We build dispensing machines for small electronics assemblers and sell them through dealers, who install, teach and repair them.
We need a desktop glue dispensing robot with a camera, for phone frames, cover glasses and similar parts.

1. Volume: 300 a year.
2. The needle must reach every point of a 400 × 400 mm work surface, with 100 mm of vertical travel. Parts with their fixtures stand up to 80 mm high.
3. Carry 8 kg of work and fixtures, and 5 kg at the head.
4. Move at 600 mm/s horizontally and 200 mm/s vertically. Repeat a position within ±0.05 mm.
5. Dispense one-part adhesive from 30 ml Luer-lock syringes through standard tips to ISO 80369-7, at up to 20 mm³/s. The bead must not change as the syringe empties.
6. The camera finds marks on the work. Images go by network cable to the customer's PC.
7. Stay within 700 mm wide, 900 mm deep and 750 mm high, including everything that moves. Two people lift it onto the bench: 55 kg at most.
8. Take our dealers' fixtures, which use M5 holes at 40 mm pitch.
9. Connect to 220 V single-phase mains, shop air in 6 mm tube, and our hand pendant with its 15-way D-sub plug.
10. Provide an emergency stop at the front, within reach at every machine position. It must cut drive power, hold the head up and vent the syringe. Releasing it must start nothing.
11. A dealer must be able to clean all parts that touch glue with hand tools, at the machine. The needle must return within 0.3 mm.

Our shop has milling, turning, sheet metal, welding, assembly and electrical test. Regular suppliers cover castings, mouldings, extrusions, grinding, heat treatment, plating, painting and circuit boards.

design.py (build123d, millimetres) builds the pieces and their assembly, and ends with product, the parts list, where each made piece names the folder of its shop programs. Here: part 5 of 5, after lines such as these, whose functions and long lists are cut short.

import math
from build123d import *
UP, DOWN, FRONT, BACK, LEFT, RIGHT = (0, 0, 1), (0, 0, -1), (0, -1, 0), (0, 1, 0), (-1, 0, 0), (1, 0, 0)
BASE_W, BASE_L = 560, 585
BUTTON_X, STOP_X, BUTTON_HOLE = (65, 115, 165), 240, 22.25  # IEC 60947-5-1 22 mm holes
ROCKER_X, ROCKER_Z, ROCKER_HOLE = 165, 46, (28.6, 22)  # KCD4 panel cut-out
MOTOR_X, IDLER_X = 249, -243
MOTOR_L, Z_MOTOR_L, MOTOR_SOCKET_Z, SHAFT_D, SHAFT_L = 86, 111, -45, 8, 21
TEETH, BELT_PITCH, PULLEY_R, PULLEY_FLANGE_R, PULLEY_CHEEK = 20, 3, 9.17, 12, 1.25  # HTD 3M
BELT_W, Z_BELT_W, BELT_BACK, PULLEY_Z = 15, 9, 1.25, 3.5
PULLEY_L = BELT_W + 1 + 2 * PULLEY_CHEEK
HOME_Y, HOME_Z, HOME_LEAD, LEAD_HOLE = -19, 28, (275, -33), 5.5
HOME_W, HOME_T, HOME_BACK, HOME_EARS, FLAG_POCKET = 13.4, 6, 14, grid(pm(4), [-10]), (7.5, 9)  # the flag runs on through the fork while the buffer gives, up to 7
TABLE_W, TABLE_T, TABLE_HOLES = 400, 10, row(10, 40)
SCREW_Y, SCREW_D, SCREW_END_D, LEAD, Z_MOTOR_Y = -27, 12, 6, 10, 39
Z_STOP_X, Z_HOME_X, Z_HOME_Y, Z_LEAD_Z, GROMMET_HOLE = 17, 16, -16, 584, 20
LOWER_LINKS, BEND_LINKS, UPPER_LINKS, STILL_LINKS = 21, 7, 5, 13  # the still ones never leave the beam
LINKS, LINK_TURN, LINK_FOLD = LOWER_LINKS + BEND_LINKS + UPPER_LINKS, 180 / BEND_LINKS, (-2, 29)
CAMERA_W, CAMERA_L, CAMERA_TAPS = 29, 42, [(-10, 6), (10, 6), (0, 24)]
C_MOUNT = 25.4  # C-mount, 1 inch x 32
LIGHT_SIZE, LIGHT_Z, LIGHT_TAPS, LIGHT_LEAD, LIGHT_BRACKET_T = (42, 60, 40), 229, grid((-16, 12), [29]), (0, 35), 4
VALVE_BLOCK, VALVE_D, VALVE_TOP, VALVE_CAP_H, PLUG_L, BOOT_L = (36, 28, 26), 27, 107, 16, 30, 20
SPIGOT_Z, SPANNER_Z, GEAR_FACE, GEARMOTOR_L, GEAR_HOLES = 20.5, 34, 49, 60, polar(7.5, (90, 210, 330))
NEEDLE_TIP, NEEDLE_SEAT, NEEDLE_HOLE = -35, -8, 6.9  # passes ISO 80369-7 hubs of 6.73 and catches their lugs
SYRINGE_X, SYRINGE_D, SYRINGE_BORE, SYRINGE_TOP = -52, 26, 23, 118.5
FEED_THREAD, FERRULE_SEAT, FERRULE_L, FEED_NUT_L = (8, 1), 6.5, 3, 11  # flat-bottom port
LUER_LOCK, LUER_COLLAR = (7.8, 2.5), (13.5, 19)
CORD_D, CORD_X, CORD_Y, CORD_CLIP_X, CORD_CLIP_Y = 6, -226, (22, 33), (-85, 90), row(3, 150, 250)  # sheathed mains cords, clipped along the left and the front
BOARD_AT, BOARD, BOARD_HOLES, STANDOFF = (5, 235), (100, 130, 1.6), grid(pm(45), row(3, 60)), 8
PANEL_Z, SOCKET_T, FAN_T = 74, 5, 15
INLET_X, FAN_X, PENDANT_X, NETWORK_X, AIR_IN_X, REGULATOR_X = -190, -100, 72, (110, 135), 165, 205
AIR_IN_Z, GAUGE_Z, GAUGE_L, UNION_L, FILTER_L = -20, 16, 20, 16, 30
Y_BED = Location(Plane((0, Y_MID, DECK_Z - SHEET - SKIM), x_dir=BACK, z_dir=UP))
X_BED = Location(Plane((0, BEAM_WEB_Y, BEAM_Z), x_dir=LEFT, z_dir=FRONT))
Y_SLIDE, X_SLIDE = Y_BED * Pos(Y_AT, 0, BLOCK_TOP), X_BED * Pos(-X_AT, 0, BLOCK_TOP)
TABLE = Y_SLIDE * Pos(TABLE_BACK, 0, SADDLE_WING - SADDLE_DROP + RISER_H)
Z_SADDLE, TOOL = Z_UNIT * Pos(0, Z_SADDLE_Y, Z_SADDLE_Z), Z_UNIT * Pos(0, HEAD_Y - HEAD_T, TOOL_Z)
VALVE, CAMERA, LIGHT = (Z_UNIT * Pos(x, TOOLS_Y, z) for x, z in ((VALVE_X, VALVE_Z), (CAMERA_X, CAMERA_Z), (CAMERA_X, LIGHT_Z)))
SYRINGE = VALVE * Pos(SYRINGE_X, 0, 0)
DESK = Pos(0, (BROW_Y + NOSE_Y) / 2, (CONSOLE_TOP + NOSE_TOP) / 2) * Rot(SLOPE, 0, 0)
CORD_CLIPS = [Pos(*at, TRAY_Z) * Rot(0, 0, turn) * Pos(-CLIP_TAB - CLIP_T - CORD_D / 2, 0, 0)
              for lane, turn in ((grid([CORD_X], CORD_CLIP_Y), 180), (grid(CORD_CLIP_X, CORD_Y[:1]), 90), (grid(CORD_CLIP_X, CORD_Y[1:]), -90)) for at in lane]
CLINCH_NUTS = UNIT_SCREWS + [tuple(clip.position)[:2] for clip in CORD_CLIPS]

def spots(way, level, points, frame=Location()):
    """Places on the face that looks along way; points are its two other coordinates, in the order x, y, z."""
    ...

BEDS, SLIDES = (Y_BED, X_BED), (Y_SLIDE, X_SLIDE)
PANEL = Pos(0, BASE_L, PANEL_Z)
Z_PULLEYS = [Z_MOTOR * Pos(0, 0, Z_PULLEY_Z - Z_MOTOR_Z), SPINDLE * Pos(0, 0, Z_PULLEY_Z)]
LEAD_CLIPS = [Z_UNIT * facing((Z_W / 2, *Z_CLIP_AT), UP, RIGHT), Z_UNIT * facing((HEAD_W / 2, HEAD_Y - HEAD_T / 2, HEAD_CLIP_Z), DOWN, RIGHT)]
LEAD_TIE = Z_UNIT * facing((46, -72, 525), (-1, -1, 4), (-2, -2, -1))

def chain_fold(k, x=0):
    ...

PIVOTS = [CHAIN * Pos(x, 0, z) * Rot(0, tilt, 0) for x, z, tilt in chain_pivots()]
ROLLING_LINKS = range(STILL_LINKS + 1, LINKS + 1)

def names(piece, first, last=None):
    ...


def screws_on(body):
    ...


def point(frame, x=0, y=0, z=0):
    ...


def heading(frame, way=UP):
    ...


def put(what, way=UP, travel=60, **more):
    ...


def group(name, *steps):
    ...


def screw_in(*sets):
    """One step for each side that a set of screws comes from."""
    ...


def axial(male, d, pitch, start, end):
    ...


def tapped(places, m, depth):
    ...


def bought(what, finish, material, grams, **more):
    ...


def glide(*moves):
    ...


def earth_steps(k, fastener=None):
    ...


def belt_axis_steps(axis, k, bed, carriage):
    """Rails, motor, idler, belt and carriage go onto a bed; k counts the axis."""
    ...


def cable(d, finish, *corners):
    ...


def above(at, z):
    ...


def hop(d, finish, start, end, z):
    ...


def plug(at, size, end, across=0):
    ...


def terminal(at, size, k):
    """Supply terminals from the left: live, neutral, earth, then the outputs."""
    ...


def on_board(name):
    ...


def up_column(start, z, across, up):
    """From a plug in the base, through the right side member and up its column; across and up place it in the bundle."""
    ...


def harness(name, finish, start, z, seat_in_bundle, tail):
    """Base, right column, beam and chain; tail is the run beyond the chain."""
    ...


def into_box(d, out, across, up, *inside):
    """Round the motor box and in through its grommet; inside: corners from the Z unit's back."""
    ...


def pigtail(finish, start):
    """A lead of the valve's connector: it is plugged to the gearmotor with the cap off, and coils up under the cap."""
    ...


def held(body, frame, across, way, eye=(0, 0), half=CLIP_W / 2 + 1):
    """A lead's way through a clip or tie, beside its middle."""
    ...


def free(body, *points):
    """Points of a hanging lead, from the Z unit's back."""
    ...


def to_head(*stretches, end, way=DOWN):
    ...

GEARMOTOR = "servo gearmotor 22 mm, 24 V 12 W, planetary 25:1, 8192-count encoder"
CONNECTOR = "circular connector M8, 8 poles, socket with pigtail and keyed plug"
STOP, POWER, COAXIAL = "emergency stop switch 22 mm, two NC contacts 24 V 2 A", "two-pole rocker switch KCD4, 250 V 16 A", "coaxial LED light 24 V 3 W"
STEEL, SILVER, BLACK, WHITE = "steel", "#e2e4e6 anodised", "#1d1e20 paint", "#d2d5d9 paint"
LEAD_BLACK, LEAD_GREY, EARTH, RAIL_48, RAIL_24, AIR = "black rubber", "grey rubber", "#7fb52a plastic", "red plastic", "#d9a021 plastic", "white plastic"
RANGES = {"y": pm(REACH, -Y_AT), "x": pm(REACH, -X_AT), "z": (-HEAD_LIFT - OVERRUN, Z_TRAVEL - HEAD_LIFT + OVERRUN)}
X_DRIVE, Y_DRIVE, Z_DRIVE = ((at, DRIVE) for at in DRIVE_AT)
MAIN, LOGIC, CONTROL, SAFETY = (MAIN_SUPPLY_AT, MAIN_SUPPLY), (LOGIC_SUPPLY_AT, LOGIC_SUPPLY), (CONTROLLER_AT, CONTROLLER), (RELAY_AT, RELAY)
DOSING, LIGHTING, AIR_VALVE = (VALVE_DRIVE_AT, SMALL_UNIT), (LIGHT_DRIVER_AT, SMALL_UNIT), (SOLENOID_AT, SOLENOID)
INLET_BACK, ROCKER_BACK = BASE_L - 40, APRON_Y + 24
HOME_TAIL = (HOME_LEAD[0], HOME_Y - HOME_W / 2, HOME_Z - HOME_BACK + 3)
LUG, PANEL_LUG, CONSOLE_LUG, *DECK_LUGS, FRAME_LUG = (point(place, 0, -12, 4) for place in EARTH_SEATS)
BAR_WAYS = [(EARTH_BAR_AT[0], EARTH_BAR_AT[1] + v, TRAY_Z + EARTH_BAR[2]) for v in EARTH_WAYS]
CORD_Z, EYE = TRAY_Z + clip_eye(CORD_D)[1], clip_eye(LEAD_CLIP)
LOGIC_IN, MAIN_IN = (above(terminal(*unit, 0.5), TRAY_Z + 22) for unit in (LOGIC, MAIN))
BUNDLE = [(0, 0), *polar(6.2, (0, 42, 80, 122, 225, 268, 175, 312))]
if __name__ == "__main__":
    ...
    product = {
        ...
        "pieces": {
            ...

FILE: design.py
            "Gearmotor": bought(GEARMOTOR, STEEL, STEEL, 110, threads=tapped(spots(DOWN, 0, GEAR_HOLES), 2, 5)),
            "Gearmotor shaft": bought(GEARMOTOR, STEEL, STEEL, 7),
            "Valve connector": bought(CONNECTOR, "chrome", "brass C360", 12, threads=axial(True, 8, 1, 0, -6)),
            "Valve boot": bought(CONNECTOR, "black rubber", "TPU", 0.5),
            "Needle": bought("tapered dispensing tip 20 G, Luer", "#d9506e plastic", "PP", 0.3),
            "Syringe": bought("dispensing syringe barrel 30 ml, Luer lock", "#d9d9de plastic", "PP", 12, threads=axial(False, *LUER_LOCK, *LUER_COLLAR)),
            "Piston": bought("syringe piston 30 ml", "white plastic", "HDPE", 2),
            "Air cap": bought("bayonet air adapter for a 30 ml barrel, with its seal", "#12855a plastic", "acetal (POM)", 14),
            "Feed elbow": bought("elbow, female Luer lock to 4 mm compression fitting", "white plastic", "PP", 3, threads=axial(True, *LUER_LOCK, LUER_COLLAR[0] - 0.5, LUER_COLLAR[1] - 0.8)),
            "Feed tube": bought("PTFE tube 4 x 2, 35 long", "white plastic", "PTFE", 0.7),
            "Ferrule": bought("flangeless ferrule for 4 mm tube", "white plastic", "PTFE", 0.1),
            "Feed nut": bought("flangeless tube nut M8 x 1 for 4 mm tube", "white plastic", "acetal (POM)", 0.8, threads=axial(True, *FEED_THREAD, FEED_NUT_L, 0)),
            "Thumb screw": bought("knurled thumb screw M3 x 8", STEEL, STEEL, 4, threads=axial(True, 3, 0.5, 8, 0)),
            "Camera": bought("GigE camera 29 x 29 x 42, 5 megapixels, PoE 3 W", BLACK, "aluminium 6061-T6", 70,
                             threads=tapped(spots(BACK, CAMERA_W / 2, CAMERA_TAPS), 3, 4.5) + axial(False, C_MOUNT, 0.794, -6, 0)),
            "Camera plug": bought("screw-lock RJ45 plug", "black plastic", "PVC", 8),
            "Lens": bought("C-mount lens 25 mm", BLACK, "aluminium 6061-T6", 60, threads=axial(True, C_MOUNT, 0.794, 0, 4)),
            "Light": bought(COAXIAL, BLACK, "aluminium 6061-T6", 130, threads=tapped(spots(RIGHT, LIGHT_SIZE[0] / 2, LIGHT_TAPS), 3, 5)),
            "Light window": bought(COAXIAL, "clear", "glass", 3),
            "Phone frame": bought("workpiece: phone frame", "white plastic", "PC", 30, prop=True),
            "Cover glass": bought("workpiece: cover glass", "clear", "glass", 22, prop=True),
        },
        "bodies": {
            "frame": [],
            "table": ["Y saddle-1", "Table-1", "Phone frame-1", "Cover glass-1", "Toothed jaw-1", "Plain jaw-1", "Flag-1", *names("Riser", 1, 2), *names("Riser dowel", 1, 4),
                      *names("Block", 1, 4), *screws_on("table")],
            "carriage": ["X carriage-1", "Toothed jaw-2", "Plain jaw-2", "Flag-2", "Chain bracket-1", "Chain tow end-1", "Chain clamp-2", "Lead clip-1", "Z housing-1", "Z cover-1", "Z top plate-1", "Z bottom plate-1", "Rear box-1",
                         "Box floor-1", "Grommet-1", "Z lead grommet-1", "Bearing block-1", "Retainer-1", "Foot bearing outer-1", "Z motor plate-1", "Z motor-1", "Z belt-1", "Home switch-3",
                         *names("Z motor nut", 1, 4), *names("Block", 5, 8), *names("Carriage dowel", 1, 2), *names("Z rail", 1, 2), *names("Top bearing outer", 1, 2), *names("Buffer", 9, 10), *screws_on("carriage")],
            "head": ["Z saddle-1", "Ball nut-1", "Nut block-1", "Flag-3", "Head plate-1", "Tool plate-1", "Valve mount-1", "Valve block-1", "Valve body-1", "Valve cap-1",
                     "Valve connector-1", "Valve boot-1", "Gearmotor-1", "Cartridge-1", "Liner-1", "Cartridge cap-1", "Thrust washer-1", "Neck seal-1", "Needle-1", "Needle nut-1", "Syringe clamp-1",
                     "Thumb screw-1", "Syringe-1", "Piston-1", "Air cap-1", "Feed elbow-1", "Feed tube-1", "Ferrule-1", "Feed nut-1",
                     "Camera bracket-1", "Camera-1", "Camera plug-1", "Lens-1", "Light-1", "Key pin-1", "Lead clip-2", "Lead tie-1", *names("Head dowel", 1, 4), *names("Tool dowel", 1, 8),
                     "Light window-1", "Light bracket-1", *names("Z block", 1, 4), *names("Head bar", 1, 2), *screws_on("head")],
            "auger": ["Gearmotor shaft-1", "Coupling-1", "Auger-1", *screws_on("auger")],
            **{f"{axis} rotor": [f"Rotor-{k}", f"Motor key-{k}", f"Pulley-{k}", *screws_on(f"{axis} rotor")] for k, axis in enumerate("yx", 1)},
            **{f"{axis} idler": [f"Idler-{k}", *names("Idler bearing outer", 2 * k - 1, 2 * k)] for k, axis in enumerate("yx", 1)},
            "z spindle": ["Ball screw-1", "Spindle key-1", "Z screw pulley-1", "Spacer ring-1", "Locknut-1", "Foot bearing inner-1", *names("Top bearing inner", 1, 2), *screws_on("z spindle")],
            "z rotor": ["Z rotor-1", "Motor key-3", "Z motor pulley-1", *screws_on("z rotor")],
            **{f"chain {k}": [f"Chain link-{k}"] for k in ROLLING_LINKS},
        },
        "joins": [
            *([copy, "Tray-1", "press"] for copy in [*names("Clinch nut", 1, len(CLINCH_NUTS)), *names("Standoff", 1, len(BOARD_HOLES)), "Earth stud-1"]),
            *([f"Column dowel-{k}", f"{side} column-1", "press"] for k, side in enumerate(("Left", "Left", "Right", "Right"), 1)),
            *([f"Slot strip-{k}", f"{side} side-1", "snap"] for k, side in enumerate(("Left", "Left", "Right", "Right"), 1)),
            *([f"Riser dowel-{k}", f"Riser-{2 - k % 2}", "press"] for k in range(1, 5)),
            *(join for k in range(1, 5) for join in ([f"Idler bearing outer-{k}", f"Idler-{(k + 1) // 2}", "press"], [f"Beam dowel-{k}", "Beam-1", "press"])),
            *(join for k in (1, 2) for join in ([f"Bed dowel-{k}", "Base plate-1", "press"], [f"Carriage dowel-{k}", "X carriage-1", "press"], [f"Idler axle-{k}", f"Idler plate-{k}", "press"])),
            ["Foot bearing inner-1", "Ball screw-1", "press"],
            *([f"Head dowel-{k}", f"Head bar-{(k + 1) // 2}", "press"] for k in range(1, 5)),
            *([f"Tool dowel-{k}", "Tool plate-1" if k <= 6 else "Valve mount-1", "press"] for k in range(1, 9)),
            ["Key pin-1", "Valve block-1", "press"], ["Liner-1", "Cartridge-1", "press"],
            ["Earth stud-2", "Rear panel-1", "press"], ["Earth stud-3", "Console-1", "press"], *([f"Deck stud-{k}", f"Deck panel-{k}", "press"] for k in (1, 2)),
            ["Air filter-1", "Air inlet-1", "press"],  # its stem is gripped by the push-in collet
            ["Outlet liner-1", "Beam-1", "press"], ["Cable sleeve-1", "Right side-1", "press"], ["Cable bush-1", "Right column-1", "press"],
            ["Power switch-1", "Console-1", "snap"], ["Syringe clamp-1", "Valve body-1", "clamp"],
            ["Camera plug-1", "Camera-1", "press"],  # held by its two jack screws
            ["Piston-1", "Syringe-1", "press"],  # its lip is tight in the barrel, and it slides down as the glue is used
            ["Ferrule-1", "Feed tube-1", "press"],  # the nut's cone closes it on the tube and presses both onto the port's floor
            ["Feed tube-1", "Feed elbow-1", "press"],  # gripped by the elbow's compression nut
            ["Air cap-1", "Syringe-1", "press"],  # a bayonet under the barrel's flange, sealed by its own O-ring
            ["Phone frame-1", "Table-1", "rests"], ["Cover glass-1", "Table-1", "rests"],
        ],
        "joints": [
            {"name": "y", "type": "slide", "on": "frame", "moves": "table", "at": point(Y_SLIDE), "axis": BACK, "range": RANGES["y"]},
            {"name": "x", "type": "slide", "on": "frame", "moves": "carriage", "at": point(X_SLIDE), "axis": RIGHT, "range": RANGES["x"]},
            {"name": "z", "type": "slide", "on": "carriage", "moves": "head", "at": point(Z_SADDLE), "axis": UP, "range": RANGES["z"]},
            {"name": "auger", "type": "hinge", "on": "head", "moves": "auger", "at": point(VALVE), "axis": UP},
            *({"name": f"{axis} {wheel}", "type": "hinge", "on": "frame", "moves": f"{axis} {wheel}", "at": point(bed, x, 0, PULLEY_Z + PULLEY_L / 2), "axis": heading(bed)}
              for axis, bed in zip("yx", BEDS) for wheel, x in (("rotor", MOTOR_X), ("idler", IDLER_X))),
            {"name": "z spindle", "type": "hinge", "on": "carriage", "moves": "z spindle", "at": point(Z_PULLEYS[1]), "axis": UP},
            {"name": "z rotor", "type": "hinge", "on": "carriage", "moves": "z rotor", "at": point(Z_PULLEYS[0]), "axis": UP},
            *({"name": f"chain {k}", "type": "hinge", "on": f"chain {k + 1}" if k < LINKS else "carriage", "moves": f"chain {k}", "at": tuple(PIVOTS[k].position), "axis": FRONT,
               "range": [round(fold - chain_fold(k), 1) for fold in LINK_FOLD], "limp": k < LINKS} for k in reversed(ROLLING_LINKS)),
        ],
        "loops": [{"between": [f"chain {ROLLING_LINKS[0]}", "frame"], "at": tuple(PIVOTS[STILL_LINKS].position), "axis": FRONT}],
        "stops": [{"joint": joint, "at": RANGES[joint][k % 2], "between": [copy, f"Buffer-{buffer}"]} for k, (joint, copy, buffer) in enumerate(
            [("y", "Y saddle-1", 1), ("y", "Y saddle-1", 3), ("x", "X carriage-1", 5), ("x", "X carriage-1", 7), ("z", "Z saddle-1", 9), ("z", "Nut block-1", 10)])],
        "couples": [
            *({"follows": f"{axis} rotor", "drive": axis, "ratio": turn * 360 / (TEETH * BELT_PITCH), "between": [f"Pulley-{k}", f"Toothed jaw-{k}"], "belt": f"Belt-{k}"}
              for k, axis, turn in ((1, "y", -1), (2, "x", 1))),
            *({"follows": f"{axis} idler", "drive": f"{axis} rotor", "between": [f"Idler-{k}", f"Pulley-{k}"], "belt": f"Belt-{k}"} for k, axis in enumerate("yx", 1)),
            {"follows": "z spindle", "drive": "z", "ratio": -360 / LEAD, "between": ["Ball screw-1", "Ball nut-1"], "unit": True},
            {"follows": "z rotor", "drive": "z spindle", "between": ["Z motor pulley-1", "Z screw pulley-1"], "belt": "Z belt-1"},
        ],
        "drives": [  # 1.2 N m at 600 rpm on a pitch radius of 9.55; 0.5 N m at 1200 rpm on a lead of 10
            {"joint": "y", "by": ["Motor-1", "Rotor-1"], "rated": 125, "peak": 200, "speed": 600},
            {"joint": "x", "by": ["Motor-2", "Rotor-2"], "rated": 125, "peak": 200, "speed": 600},
            {"joint": "z", "by": ["Z motor-1", "Z rotor-1"], "rated": 260, "peak": 600, "speed": 200, "brake": True},
            {"joint": "auger", "by": ["Gearmotor-1", "Gearmotor shaft-1"], "rated": 0.2, "peak": 0.3, "speed": 1800},
        ],
        "tools": [{"on": "Head plate-1", "at": point(VALVE, z=NEEDLE_TIP), "payload_kg": 5}, {"on": "Table-1", "at": point(TABLE, z=TABLE_T), "payload_kg": 8}],
        # 220 V, 2 A: fused filter inlet, two-pole rocker, both supplies; live and neutral run in sheathed two-core cords, clipped to the tray.
        # Earth: the inlet's conductor is alone on the tray's stud. The earth bar on the tray has one terminal each for console, both supplies, both deck panels, base plate and rear panel.
        # Bar and lugs lie on bare metal, each lug under a toothed washer; the side members are bonded by the base plate's ten screws in masked seats and threads.
        # 48 V, 7.3 A: main supply, safety relay (contacts 1 to 3, 8 A each), the three stepper drives (6 A each).
        # 24 V, 3.2 A: logic supply to the I/O board (0.55 A behind its 1.1 A fuse), the safety relay's coil and the controller, which feeds the light driver.
        # Auger drive: its own 24 V lead from the logic supply, through contact 4.
        # X, Y and Z motor with encoder: own drive, one 6 mm hybrid cable each (X and Z up the right column, Z on through the chain).
        # Z brake and air solenoid: switched outputs of the I/O board, fed through contact 5. Fan: 24 V plug of the I/O board.
        # Home switches, start and pause buttons, pressure sensor and the safety relay's signal contact: opto inputs of the I/O board, one lead each.
        # On the I/O board, supply, controller, fan, relay, brake, solenoid, sensors and buttons each have a plug of their own series or pin count.
        # Stop button: both NC contacts to the safety relay, which cuts the 48 V and the auger drive, closes the brake and vents the syringe. Its signal contact ends the program and clears both outputs.
        # Reset button: the relay's monitored reset input. Releasing the stop starts nothing; after a reset the controller opens the brake only when the Z drive holds, and waits for start.
        # Auger gearmotor with encoder: auger drive. Light: light driver. Camera: PoE from the PC through a rear socket. All three through the chain, clamped at both its ends.
        # Leads through bushes and grommets have a moulded plug at the far end only: they are drawn in bare end first, and get their plugs in the base.
        "cables": [
            cable(CORD_D, LEAD_GREY, (INLET_X - 7, INLET_BACK, PANEL_Z), (INLET_X - 7, 530, PANEL_Z), (CORD_X, 495, PANEL_Z), (CORD_X, 440, CORD_Z), (CORD_X, CORD_Y[0], CORD_Z),
                  (110, CORD_Y[0], CORD_Z), (ROCKER_X - 5, CORD_Y[0], ROCKER_Z + 5), (ROCKER_X - 5, ROCKER_BACK, ROCKER_Z + 5)),
            cable(CORD_D, LEAD_GREY, (ROCKER_X + 5, ROCKER_BACK, ROCKER_Z - 5), (ROCKER_X + 5, CORD_Y[1], ROCKER_Z - 5), (120, CORD_Y[1], CORD_Z), (-120, CORD_Y[1], CORD_Z),
                  (LOGIC_IN[0], CORD_Y[1], 66), above(LOGIC_IN, 66), LOGIC_IN),
            hop(CORD_D, LEAD_GREY, LOGIC_IN, MAIN_IN, 66),
            cable(2.5, EARTH, (INLET_X + 10, INLET_BACK, PANEL_Z - 8), (INLET_X + 10, LUG[1], PANEL_Z - 8), above(LUG, PANEL_Z - 8), LUG),
            *(hop(2.5, EARTH, way, end, z) for way, end, z in zip(BAR_WAYS[1:], (terminal(*LOGIC, 2), *DECK_LUGS, terminal(*MAIN, 2), FRAME_LUG), (60, 92, 114, 60, 102))),
            cable(2.5, EARTH, BAR_WAYS[0], above(BAR_WAYS[0], 55), (CONSOLE_LUG[0], 135, 55), above(CONSOLE_LUG, 55), CONSOLE_LUG),
            cable(2.5, EARTH, BAR_WAYS[-1], above(BAR_WAYS[-1], PANEL_LUG[2]), (PANEL_LUG[0], 530, PANEL_LUG[2]), PANEL_LUG),
            pigtail(RAIL_24, 0), pigtail(LEAD_GREY, 180),  # the gearmotor's pair and its encoder's lead
            hop(4.5, RAIL_48, terminal(*MAIN, 5), plug(*SAFETY, 1, -12), 96),
            *(hop(4, RAIL_48, plug(*SAFETY, 1, u), plug(*drive, -1, -22), z) for drive, u, z in ((X_DRIVE, -3, 99), (Y_DRIVE, 5, 104), (Z_DRIVE, 13, 109))),
            hop(3, RAIL_24, terminal(*LOGIC, 6), on_board("supply"), 66),
            hop(3, RAIL_24, terminal(*LOGIC, 5), plug(*SAFETY, -1, -12), 86),
            hop(3, RAIL_24, terminal(*LOGIC, 3), plug(*SAFETY, -1, -17), 90),
            hop(3, RAIL_24, terminal(*LOGIC, 4), plug(*CONTROL, -1, -42), 80),
            hop(4, RAIL_24, plug(*SAFETY, -1, -3), on_board("relay"), 90),  # four cores: contact 5 and the signal contact
            hop(3, RAIL_24, plug(*SAFETY, -1, 6), plug(*DOSING, -1), 83),
            hop(4, LEAD_GREY, on_board("controller"), plug(*CONTROL, -1, -28), 74),
            *(hop(4, LEAD_GREY, plug(*CONTROL, -1, u), plug(*unit, 1), 74) for unit, u in ((DOSING, -10), (LIGHTING, 20))),
            *(hop(3, LEAD_GREY, plug(*CONTROL, 1, u), plug(*drive, -1, 22), z) for drive, u, z in ((X_DRIVE, -42, 76), (Y_DRIVE, -28, 80), (Z_DRIVE, 7, 76))),
            cable(4, LEAD_GREY, plug(*CONTROL, 1, -16), above(plug(*CONTROL, 1, -16), 88), (PENDANT_X, 520, PANEL_Z), (PENDANT_X, BASE_L - 16, PANEL_Z)),
            cable(5, "blue plastic", plug(*CONTROL, 1, -5), above(plug(*CONTROL, 1, -5), 96), (NETWORK_X[0], 520, PANEL_Z), (NETWORK_X[0], BASE_L - 28, PANEL_Z)),
            hop(2.5, LEAD_BLACK, on_board("air"), plug(*AIR_VALVE, -1, -4), 70),
            cable(2.5, LEAD_BLACK, on_board("fan"), above(on_board("fan"), 84), (FAN_X, 340, 84), (FAN_X, BASE_L - 15, 84)),
            *(cable(2.5, LEAD_BLACK, point(DESK, x, 0, -32), point(DESK, x, 0, -52), (x, 45, z), above(end, z), end)
              for x, end, z in zip(BUTTON_X, (on_board("start"), on_board("pause"), plug(*SAFETY, -1, 17)), (68, 68, 82))),
            cable(2.5, LEAD_BLACK, point(PANEL, AIR_IN_X - 6, -GAUGE_L, GAUGE_Z + 4), point(PANEL, AIR_IN_X - 6, -30, GAUGE_Z + 4), (120, 530, 110), above(on_board("pressure"), 110), on_board("pressure")),
            cable(4, LEAD_BLACK, point(DESK, STOP_X, 0, -40), point(DESK, STOP_X, 0, -58), (STOP_X, 36, 88), above(plug(*SAFETY, -1, 12), 92), plug(*SAFETY, -1, 12)),
            cable(6, LEAD_BLACK, plug(*Y_DRIVE, 1, -20), above(plug(*Y_DRIVE, 1, -20), point(Y_BED, z=MOTOR_SOCKET_Z)[2]), point(Y_BED, MOTOR_X - 55, 0, MOTOR_SOCKET_Z),
                  point(Y_BED, MOTOR_X - 32.5, 0, MOTOR_SOCKET_Z)),
            cable(2.5, LEAD_BLACK, on_board("y home"), above(on_board("y home"), 110), point(Y_BED, 200, HOME_LEAD[1], -18), point(Y_BED, *HOME_LEAD, -18), point(Y_BED, *HOME_LEAD, 12),
                  point(Y_BED, *HOME_TAIL)),
            cable(6, LEAD_BLACK, *(climb := up_column(plug(*X_DRIVE, 1), 102, *BUNDLE[7])), (-90, *climb[-1][1:]), point(X_BED, 170, 0, MOTOR_SOCKET_Z),
                  point(X_BED, MOTOR_X - 32.5, 0, MOTOR_SOCKET_Z)),
            cable(2.5, LEAD_BLACK, *(climb := up_column(on_board("x home"), 106, *BUNDLE[8])), (150, *climb[-1][1:]), point(X_BED, 0, HOME_LEAD[1], -14), point(X_BED, *HOME_LEAD, -14),
                  point(X_BED, *HOME_LEAD, 12), point(X_BED, *HOME_TAIL)),
            cable(4, AIR, *(point(PANEL, *p) for p in ((AIR_IN_X, -UNION_L - FILTER_L, AIR_IN_Z), (AIR_IN_X, -61, AIR_IN_Z), (REGULATOR_X - 8, -61, 0), (REGULATOR_X - 8, -36, 0)))),
            cable(4, AIR, *(point(PANEL, *p) for p in ((AIR_IN_X, -GAUGE_L, GAUGE_Z), (AIR_IN_X, -33.5, GAUGE_Z), (REGULATOR_X - 15, -33.5, 10)))),
            cable(4, AIR, (REGULATOR_X + 2, BASE_L - 36, PANEL_Z - 2), above(plug(*AIR_VALVE, 1, 4), PANEL_Z - 2), plug(*AIR_VALVE, 1, 4)),
            harness("z motor", LEAD_BLACK, plug(*Z_DRIVE, 1), 92, BUNDLE[0], into_box(6, 80, 0, 0, 32.5)),
            harness("brake", LEAD_BLACK, on_board("brake"), 102, BUNDLE[2], into_box(3, 72, 4, -3.5, 38, (38, Z_MOTOR_Y + 4, 540), (28.5, Z_MOTOR_Y + 4, 540))),
            harness("z home", LEAD_BLACK, on_board("z home"), 107, BUNDLE[5],
                    into_box(2.5, 68, -4, 3.5, 38, (34, 5, Z_LEAD_Z), (Z_HOME_X, 5, Z_LEAD_Z), (Z_HOME_X, SCREW_Y + Z_HOME_Y + HOME_BACK, Z_LEAD_Z))),
            harness("auger", LEAD_BLACK, plug(*DOSING, 1, 15), 112, BUNDLE[3], to_head(
                free("carriage", (58, 62, 598)), held("carriage", LEAD_CLIPS[0], -2, BACK, EYE), free("carriage", (63, -50, 570)), held("head", LEAD_TIE, 2, UP, half=2),
                free("head", (22, -92, 496), (-11, -112, 448)), end=point(VALVE, z=VALVE_TOP + VALVE_CAP_H + PLUG_L + BOOT_L))),
            harness("air", AIR, plug(*AIR_VALVE, -1, 4), 84, BUNDLE[4], to_head(
                free("carriage", (63, 62, 604)), held("carriage", LEAD_CLIPS[0], 2, BACK, EYE), free("carriage", (68, -52, 568)), held("head", LEAD_TIE, -2, UP, half=2),
                free("head", (12, -88, 517), (-27, -97, 493), (-47, -107, 438)), end=point(SYRINGE, z=SYRINGE_TOP + 27))),
            harness("camera", "#e8843c plastic", (NETWORK_X[1], BASE_L - 28, PANEL_Z), 100, BUNDLE[1], to_head(
                free("carriage", (62, 66, 548), (60, 0, 500)), held("head", LEAD_CLIPS[1], 1.5, FRONT, EYE), free("head", (53, -108, 450)), end=point(CAMERA, z=CAMERA_L + 25))),
            harness("light", LEAD_BLACK, plug(*LIGHTING, 1, 15), 100, BUNDLE[6], to_head(
                free("carriage", (68, 66, 552), (66, 0, 504)), held("head", LEAD_CLIPS[1], -2.5, FRONT, EYE),
                free("head", (65, -112, 435), (70, -118, 383), (64, -134, 315), (66, -168, 277), (57, -179, 265)), end=point(LIGHT, LIGHT_LEAD[0], -LIGHT_SIZE[1] / 2 - 3, LIGHT_LEAD[1]), way=BACK)),
        ],
        "order": [  # the base stands on its feet from the start, and stays open from above until all leads are plugged
            group("tray", put("Tray-1"), put([*names("Clinch nut", 1, len(CLINCH_NUTS)), *names("Standoff", 1, len(BOARD_HOLES)), "Earth stud-1"], DOWN), *earth_steps(1),
                  put(["Main supply-1", "Logic supply-1", *names("Stepper drive", 1, 3), "Controller-1", "Safety relay-1", "Auger drive-1", "Light driver-1", "Solenoid valve-1", "IO board-1",
                       "Earth bar-1", *names("Cord clip", 1, len(CORD_CLIPS))]),
                  *screw_in("Main supply screw", "Logic supply screw", "Unit screw", "Cord clip screw", "Board screw")),
            put(["Left side-1", "Right side-1"]), put("@tray", DOWN, 80), *screw_in("Tray screw"), put(names("Foot", 1, 4), DOWN, 20),
            group("base plate", put("Base plate-1"), put(names("Bed dowel", 1, 2)), *earth_steps(6, "Earth screw-1")), put("@base plate"), *screw_in("Base plate screw"),
            group("Y unit", put("Y bed-1"),
                  *belt_axis_steps("Y", 1, Y_BED, [group("risers", put(names("Riser", 1, 2)), put(names("Riser dowel", 1, 2), DOWN), put(names("Riser dowel", 3, 4))),
                                                   put("Y saddle-1"), put("@risers"), *screw_in("Riser screw")]),
                  group("Y stop", put("Y stop-1"), put(names("Buffer", 1, 2), BACK)), put("@Y stop"), put("Tension block-1", DOWN), *screw_in("Y stop screw", "Y tension screw"),
                  group("Y rear", put("Y rear plate-1"), put([*names("Buffer", 3, 4), "Home switch-1"], FRONT), *screw_in("Y switch screw")),
                  put("@Y rear", BACK), put("Y front plate-1", FRONT), *screw_in("Y end screw")),
            put("@Y unit", UP, 130), *screw_in("Y bed screw"), put("Y cover-1"), *screw_in("Y cover screw"),
            put(names("Slot strip", 1, 2), LEFT), put(names("Slot strip", 3, 4), RIGHT), put(names("Nut bar", 1, 4), BACK, 130),
            group("left column", put("Left column-1"), put([*names("Buffer", 5, 6), "Home switch-2", *names("Column dowel", 1, 2)], RIGHT), *screw_in("X switch screw")),
            group("right column", put("Right column-1"), put([*names("Buffer", 7, 8), "Cable bush-1", *names("Column dowel", 3, 4)], LEFT)),
            group("beam", put("Beam-1"), put(names("Beam dowel", 1, 2), RIGHT), put(names("Beam dowel", 3, 4), LEFT),
                  *belt_axis_steps("X", 2, X_BED, [put("X carriage-1"), put(names("Carriage dowel", 1, 2), FRONT)])),
            put("@left column", LEFT), screw_in("Column bolt")[0], put("@beam", RIGHT), screw_in("Beam screw")[0],
            put("@right column", RIGHT), screw_in("Column bolt")[1], screw_in("Beam screw")[1], *screw_in("X tension screw"), put("Cable sleeve-1", LEFT),
            put("Beam cover-1", FRONT), put(["Outlet liner-1", *names("Column cap", 1, 2)]), put(names("Hatch", 1, 2), BACK),
            *screw_in("Beam cover screw", "Column cap screw", "Hatch screw"),

            put("Z housing-1", FRONT), *screw_in("Z housing screw"), put(["Z lead grommet-1", *names("Z rail", 1, 2)], FRONT), *screw_in("Z rail screw"),
            group("support", put("Bearing block-1"), *(put([f"Top bearing inner-{k}", f"Top bearing outer-{k}"]) for k in (1, 2)), put("Retainer-1"),
                  put(["Buffer-10", "Home switch-3"], DOWN), *screw_in("Retainer screw", "Z switch screw")),
            group("spindle", put(["Ball screw-1", "Ball nut-1"]), put(["Foot bearing inner-1", "Foot bearing outer-1"], DOWN),
                  put("Nut block-1", UP, 200), put("Flag-3"), *screw_in("Ball nut screw", "Z flag screw"),
                  put("@support", UP, 80), put("Spacer ring-1"), put("Locknut-1"), put("Spindle key-1", BACK), put("Z screw pulley-1"),
                  *screw_in("Z spindle set screw", "Z spindle key screw")),
            put("@spindle", FRONT, 70), *screw_in("Bearing block screw"), put(names("Z block", 1, 4), DOWN, 175),
            group("Z foot", put("Z bottom plate-1"), put("Buffer-9")), put("@Z foot", DOWN, 30), *screw_in("Z bottom screw"),
            group("Z motor", put(["Z motor-1", "Z rotor-1"]), put("Motor key-3", FRONT), put("Z motor pulley-1"), put("Z motor plate-1"),
                  *screw_in("Z rotor set screw", "Z rotor key screw", "Z motor screw"), put(names("Z motor nut", 1, 4))),
            put("@Z motor", BACK), *screw_in("Z motor plate screw"), {"put": ["Z belt-1"], "in_place": "wound"},  # laid over both pulleys with the motor slid in
            # The head is run to the top before the ball nut's screws are tightened, and to the bottom before the bottom plate's
            put("Z saddle-1", FRONT), *screw_in("Z block screw", "Nut block screw"),
            group("box", put("Rear box-1"), put("Grommet-1", RIGHT), put("Box floor-1", DOWN), put("Chain bracket-1", BACK), *screw_in("Box floor screw", "Bracket screw")),
            put("Z top plate-1"), put("@box", BACK, 90), *screw_in("Z top screw"), put("Z cover-1", FRONT), *screw_in("Z cover screw"),
            *({"put": [copy], "in_place": "threaded"} for copy in ["Chain anchor-1", *names("Chain link", 1, LINKS), "Chain tow end-1", *names("Chain clamp", 1, 2)]),
            *screw_in("Lower chain screw", "Upper chain screw"),
            *(step for k in (1, 2) for step in (group(f"bar {k}", put(f"Head bar-{k}"), put(names("Head dowel", 2 * k - 1, 2 * k), FRONT)), put(f"@bar {k}", FRONT))),
            put("Head plate-1", FRONT), *screw_in("Head plate screw"), put(names("Lead clip", 1, 2), RIGHT), *screw_in("Z clip screw", "Head clip screw"),
            group("tool plate", put("Tool plate-1"), put(names("Tool dowel", 1, 2), BACK), put(names("Tool dowel", 3, 6), FRONT)), put("@tool plate", FRONT), *screw_in("Tool plate screw"),
            group("mount", put("Valve mount-1"), put(names("Tool dowel", 7, 8), FRONT)), put("@mount", FRONT), *screw_in("Mount screw"),
            group("cartridge", put("Cartridge-1"), put("Liner-1"), put("Neck seal-1"), put("Thrust washer-1"), put("Auger-1"), put("Cartridge cap-1")),
            group("valve cap", put("Valve cap-1"), put(["Valve connector-1", "Valve boot-1"])),
            group("gearmotor", put(["Gearmotor-1", "Gearmotor shaft-1"]), put("Coupling-1", DOWN), *screw_in("Coupling set screw")),
            group("valve", put("Valve body-1"), put("@gearmotor", UP, 90), *screw_in("Gearhead screw"), put("Syringe clamp-1", UP, 70), put("@valve cap"), *screw_in("Cap set screw"),
                  put("Valve block-1", DOWN), put("Key pin-1", BACK), put("@cartridge", DOWN), *screw_in("Lock screw", "Clamp screw"),
                  put("Needle-1", DOWN), put("Needle nut-1", DOWN), put("Feed tube-1", LEFT), put("Ferrule-1", LEFT), put("Feed nut-1", LEFT), put("Feed elbow-1", LEFT)),
            put("@valve", FRONT), *screw_in("Block fixing screw"),
            group("syringe", put("Syringe-1"), put("Piston-1", UP, 100), put("Air cap-1", turn={"at": point(SYRINGE), "axis": UP, "angle": 90})),
            put("@syringe", UP, 110), put("Thumb screw-1", BACK, 15), {"put": ["Lead tie-1"], "in_place": "tied"},
            group("camera", put("Camera-1"), put("Lens-1", DOWN), put("Camera bracket-1", BACK), *screw_in("Camera screw")),
            put("@camera", FRONT), *screw_in("Camera bracket screw"), put("Camera plug-1"),
            group("light", put(["Light-1", "Light window-1"]), put("Light bracket-1", RIGHT), *screw_in("Light screw")), put("@light", RIGHT), *screw_in("Light bracket screw"),
            group("rear panel", put("Rear panel-1"), put("Earth stud-2", BACK), *earth_steps(2), put("Pressure switch-1", BACK), put("Panel nut-6", FRONT),
                  put(["Mains inlet-1", "Fan-1", "Pendant socket-1", *names("Network socket", 1, 2), "Air inlet-1", "Regulator-1"], FRONT), put("Air filter-1", FRONT),
                  put(["Air inlet nut-1", "Panel nut-5"], BACK), put(names("Jack post", 1, 2), BACK), *screw_in("Socket screw", "Inlet screw", "Fan screw"),
                  put(names("Inlet nut", 1, 2) + names("Fan nut", 1, 4), FRONT)),
            put("@rear panel", BACK, 80), *screw_in("Rear panel screw"),
            *(step for k in (1, 2) for step in (group(f"deck {k}", put(f"Deck panel-{k}"), put(f"Deck stud-{k}"), *earth_steps(3 + k)), {"put": [f"@deck {k}"], "path": [(0, 0, 7.5), (0, -620, 0)]})),
            *screw_in("Deck screw"), put(names("Corner block", 1, 2), FRONT), *screw_in("Corner screw"),
            group("console", put("Console-1"), put("Earth stud-3", DOWN), *earth_steps(3),
                  put(names("Button", 1, 3), heading(DESK)), put(["Stop button-1", "Stop mushroom-1"], heading(DESK)),
                  {"put": names("Panel nut", 1, 4), "path": [heading(DESK, (0, 0, -42)), (0, 60, 0)]}, put(["Power switch-1", "Power rocker-1"], FRONT)),
            put("@console", FRONT), put("Left cheek-1", LEFT), put("Right cheek-1", RIGHT), *screw_in("Cheek screw"),
            {"put": ["Table-1"], "path": [(0, 0, 8), (0, -540, 0)]}, *screw_in("Table screw"), put(["Phone frame-1", "Cover glass-1"], FRONT, 420),
        ],
        "show": glide(
            (1, dict(x=260, y=-60, z=60)), (0.9, dict(x=-60, y=10, z=20)), (0.2, {}), (0.5, dict(x=0, y=138)), (0.2, {}), (0.5, dict(x=11, y=6.5)), (0.3, dict(z=-3.9)),
            (0.7, dict(y=141.5, auger=1080)), (0.35, dict(x=75, auger=1620)), (0.7, dict(y=6.5, auger=2700)), (0.35, dict(x=11, auger=3240)),
            (0.6, dict(z=80, auger=3150)), (0.7, dict(x=-100, y=-66))),
        "carries": [{"on": ["Table-1"], "newtons": 80}],
        "spec": {
            "grams": 48000,
            "size": [620, None, 650], "volts": 220, "watts": 425,
            "flows": [{"of": "glue", "bar": 5, "in": point(SYRINGE, z=30), "out": point(VALVE, z=NEEDLE_TIP + 4), "bore": 0.4}],
        },
    }
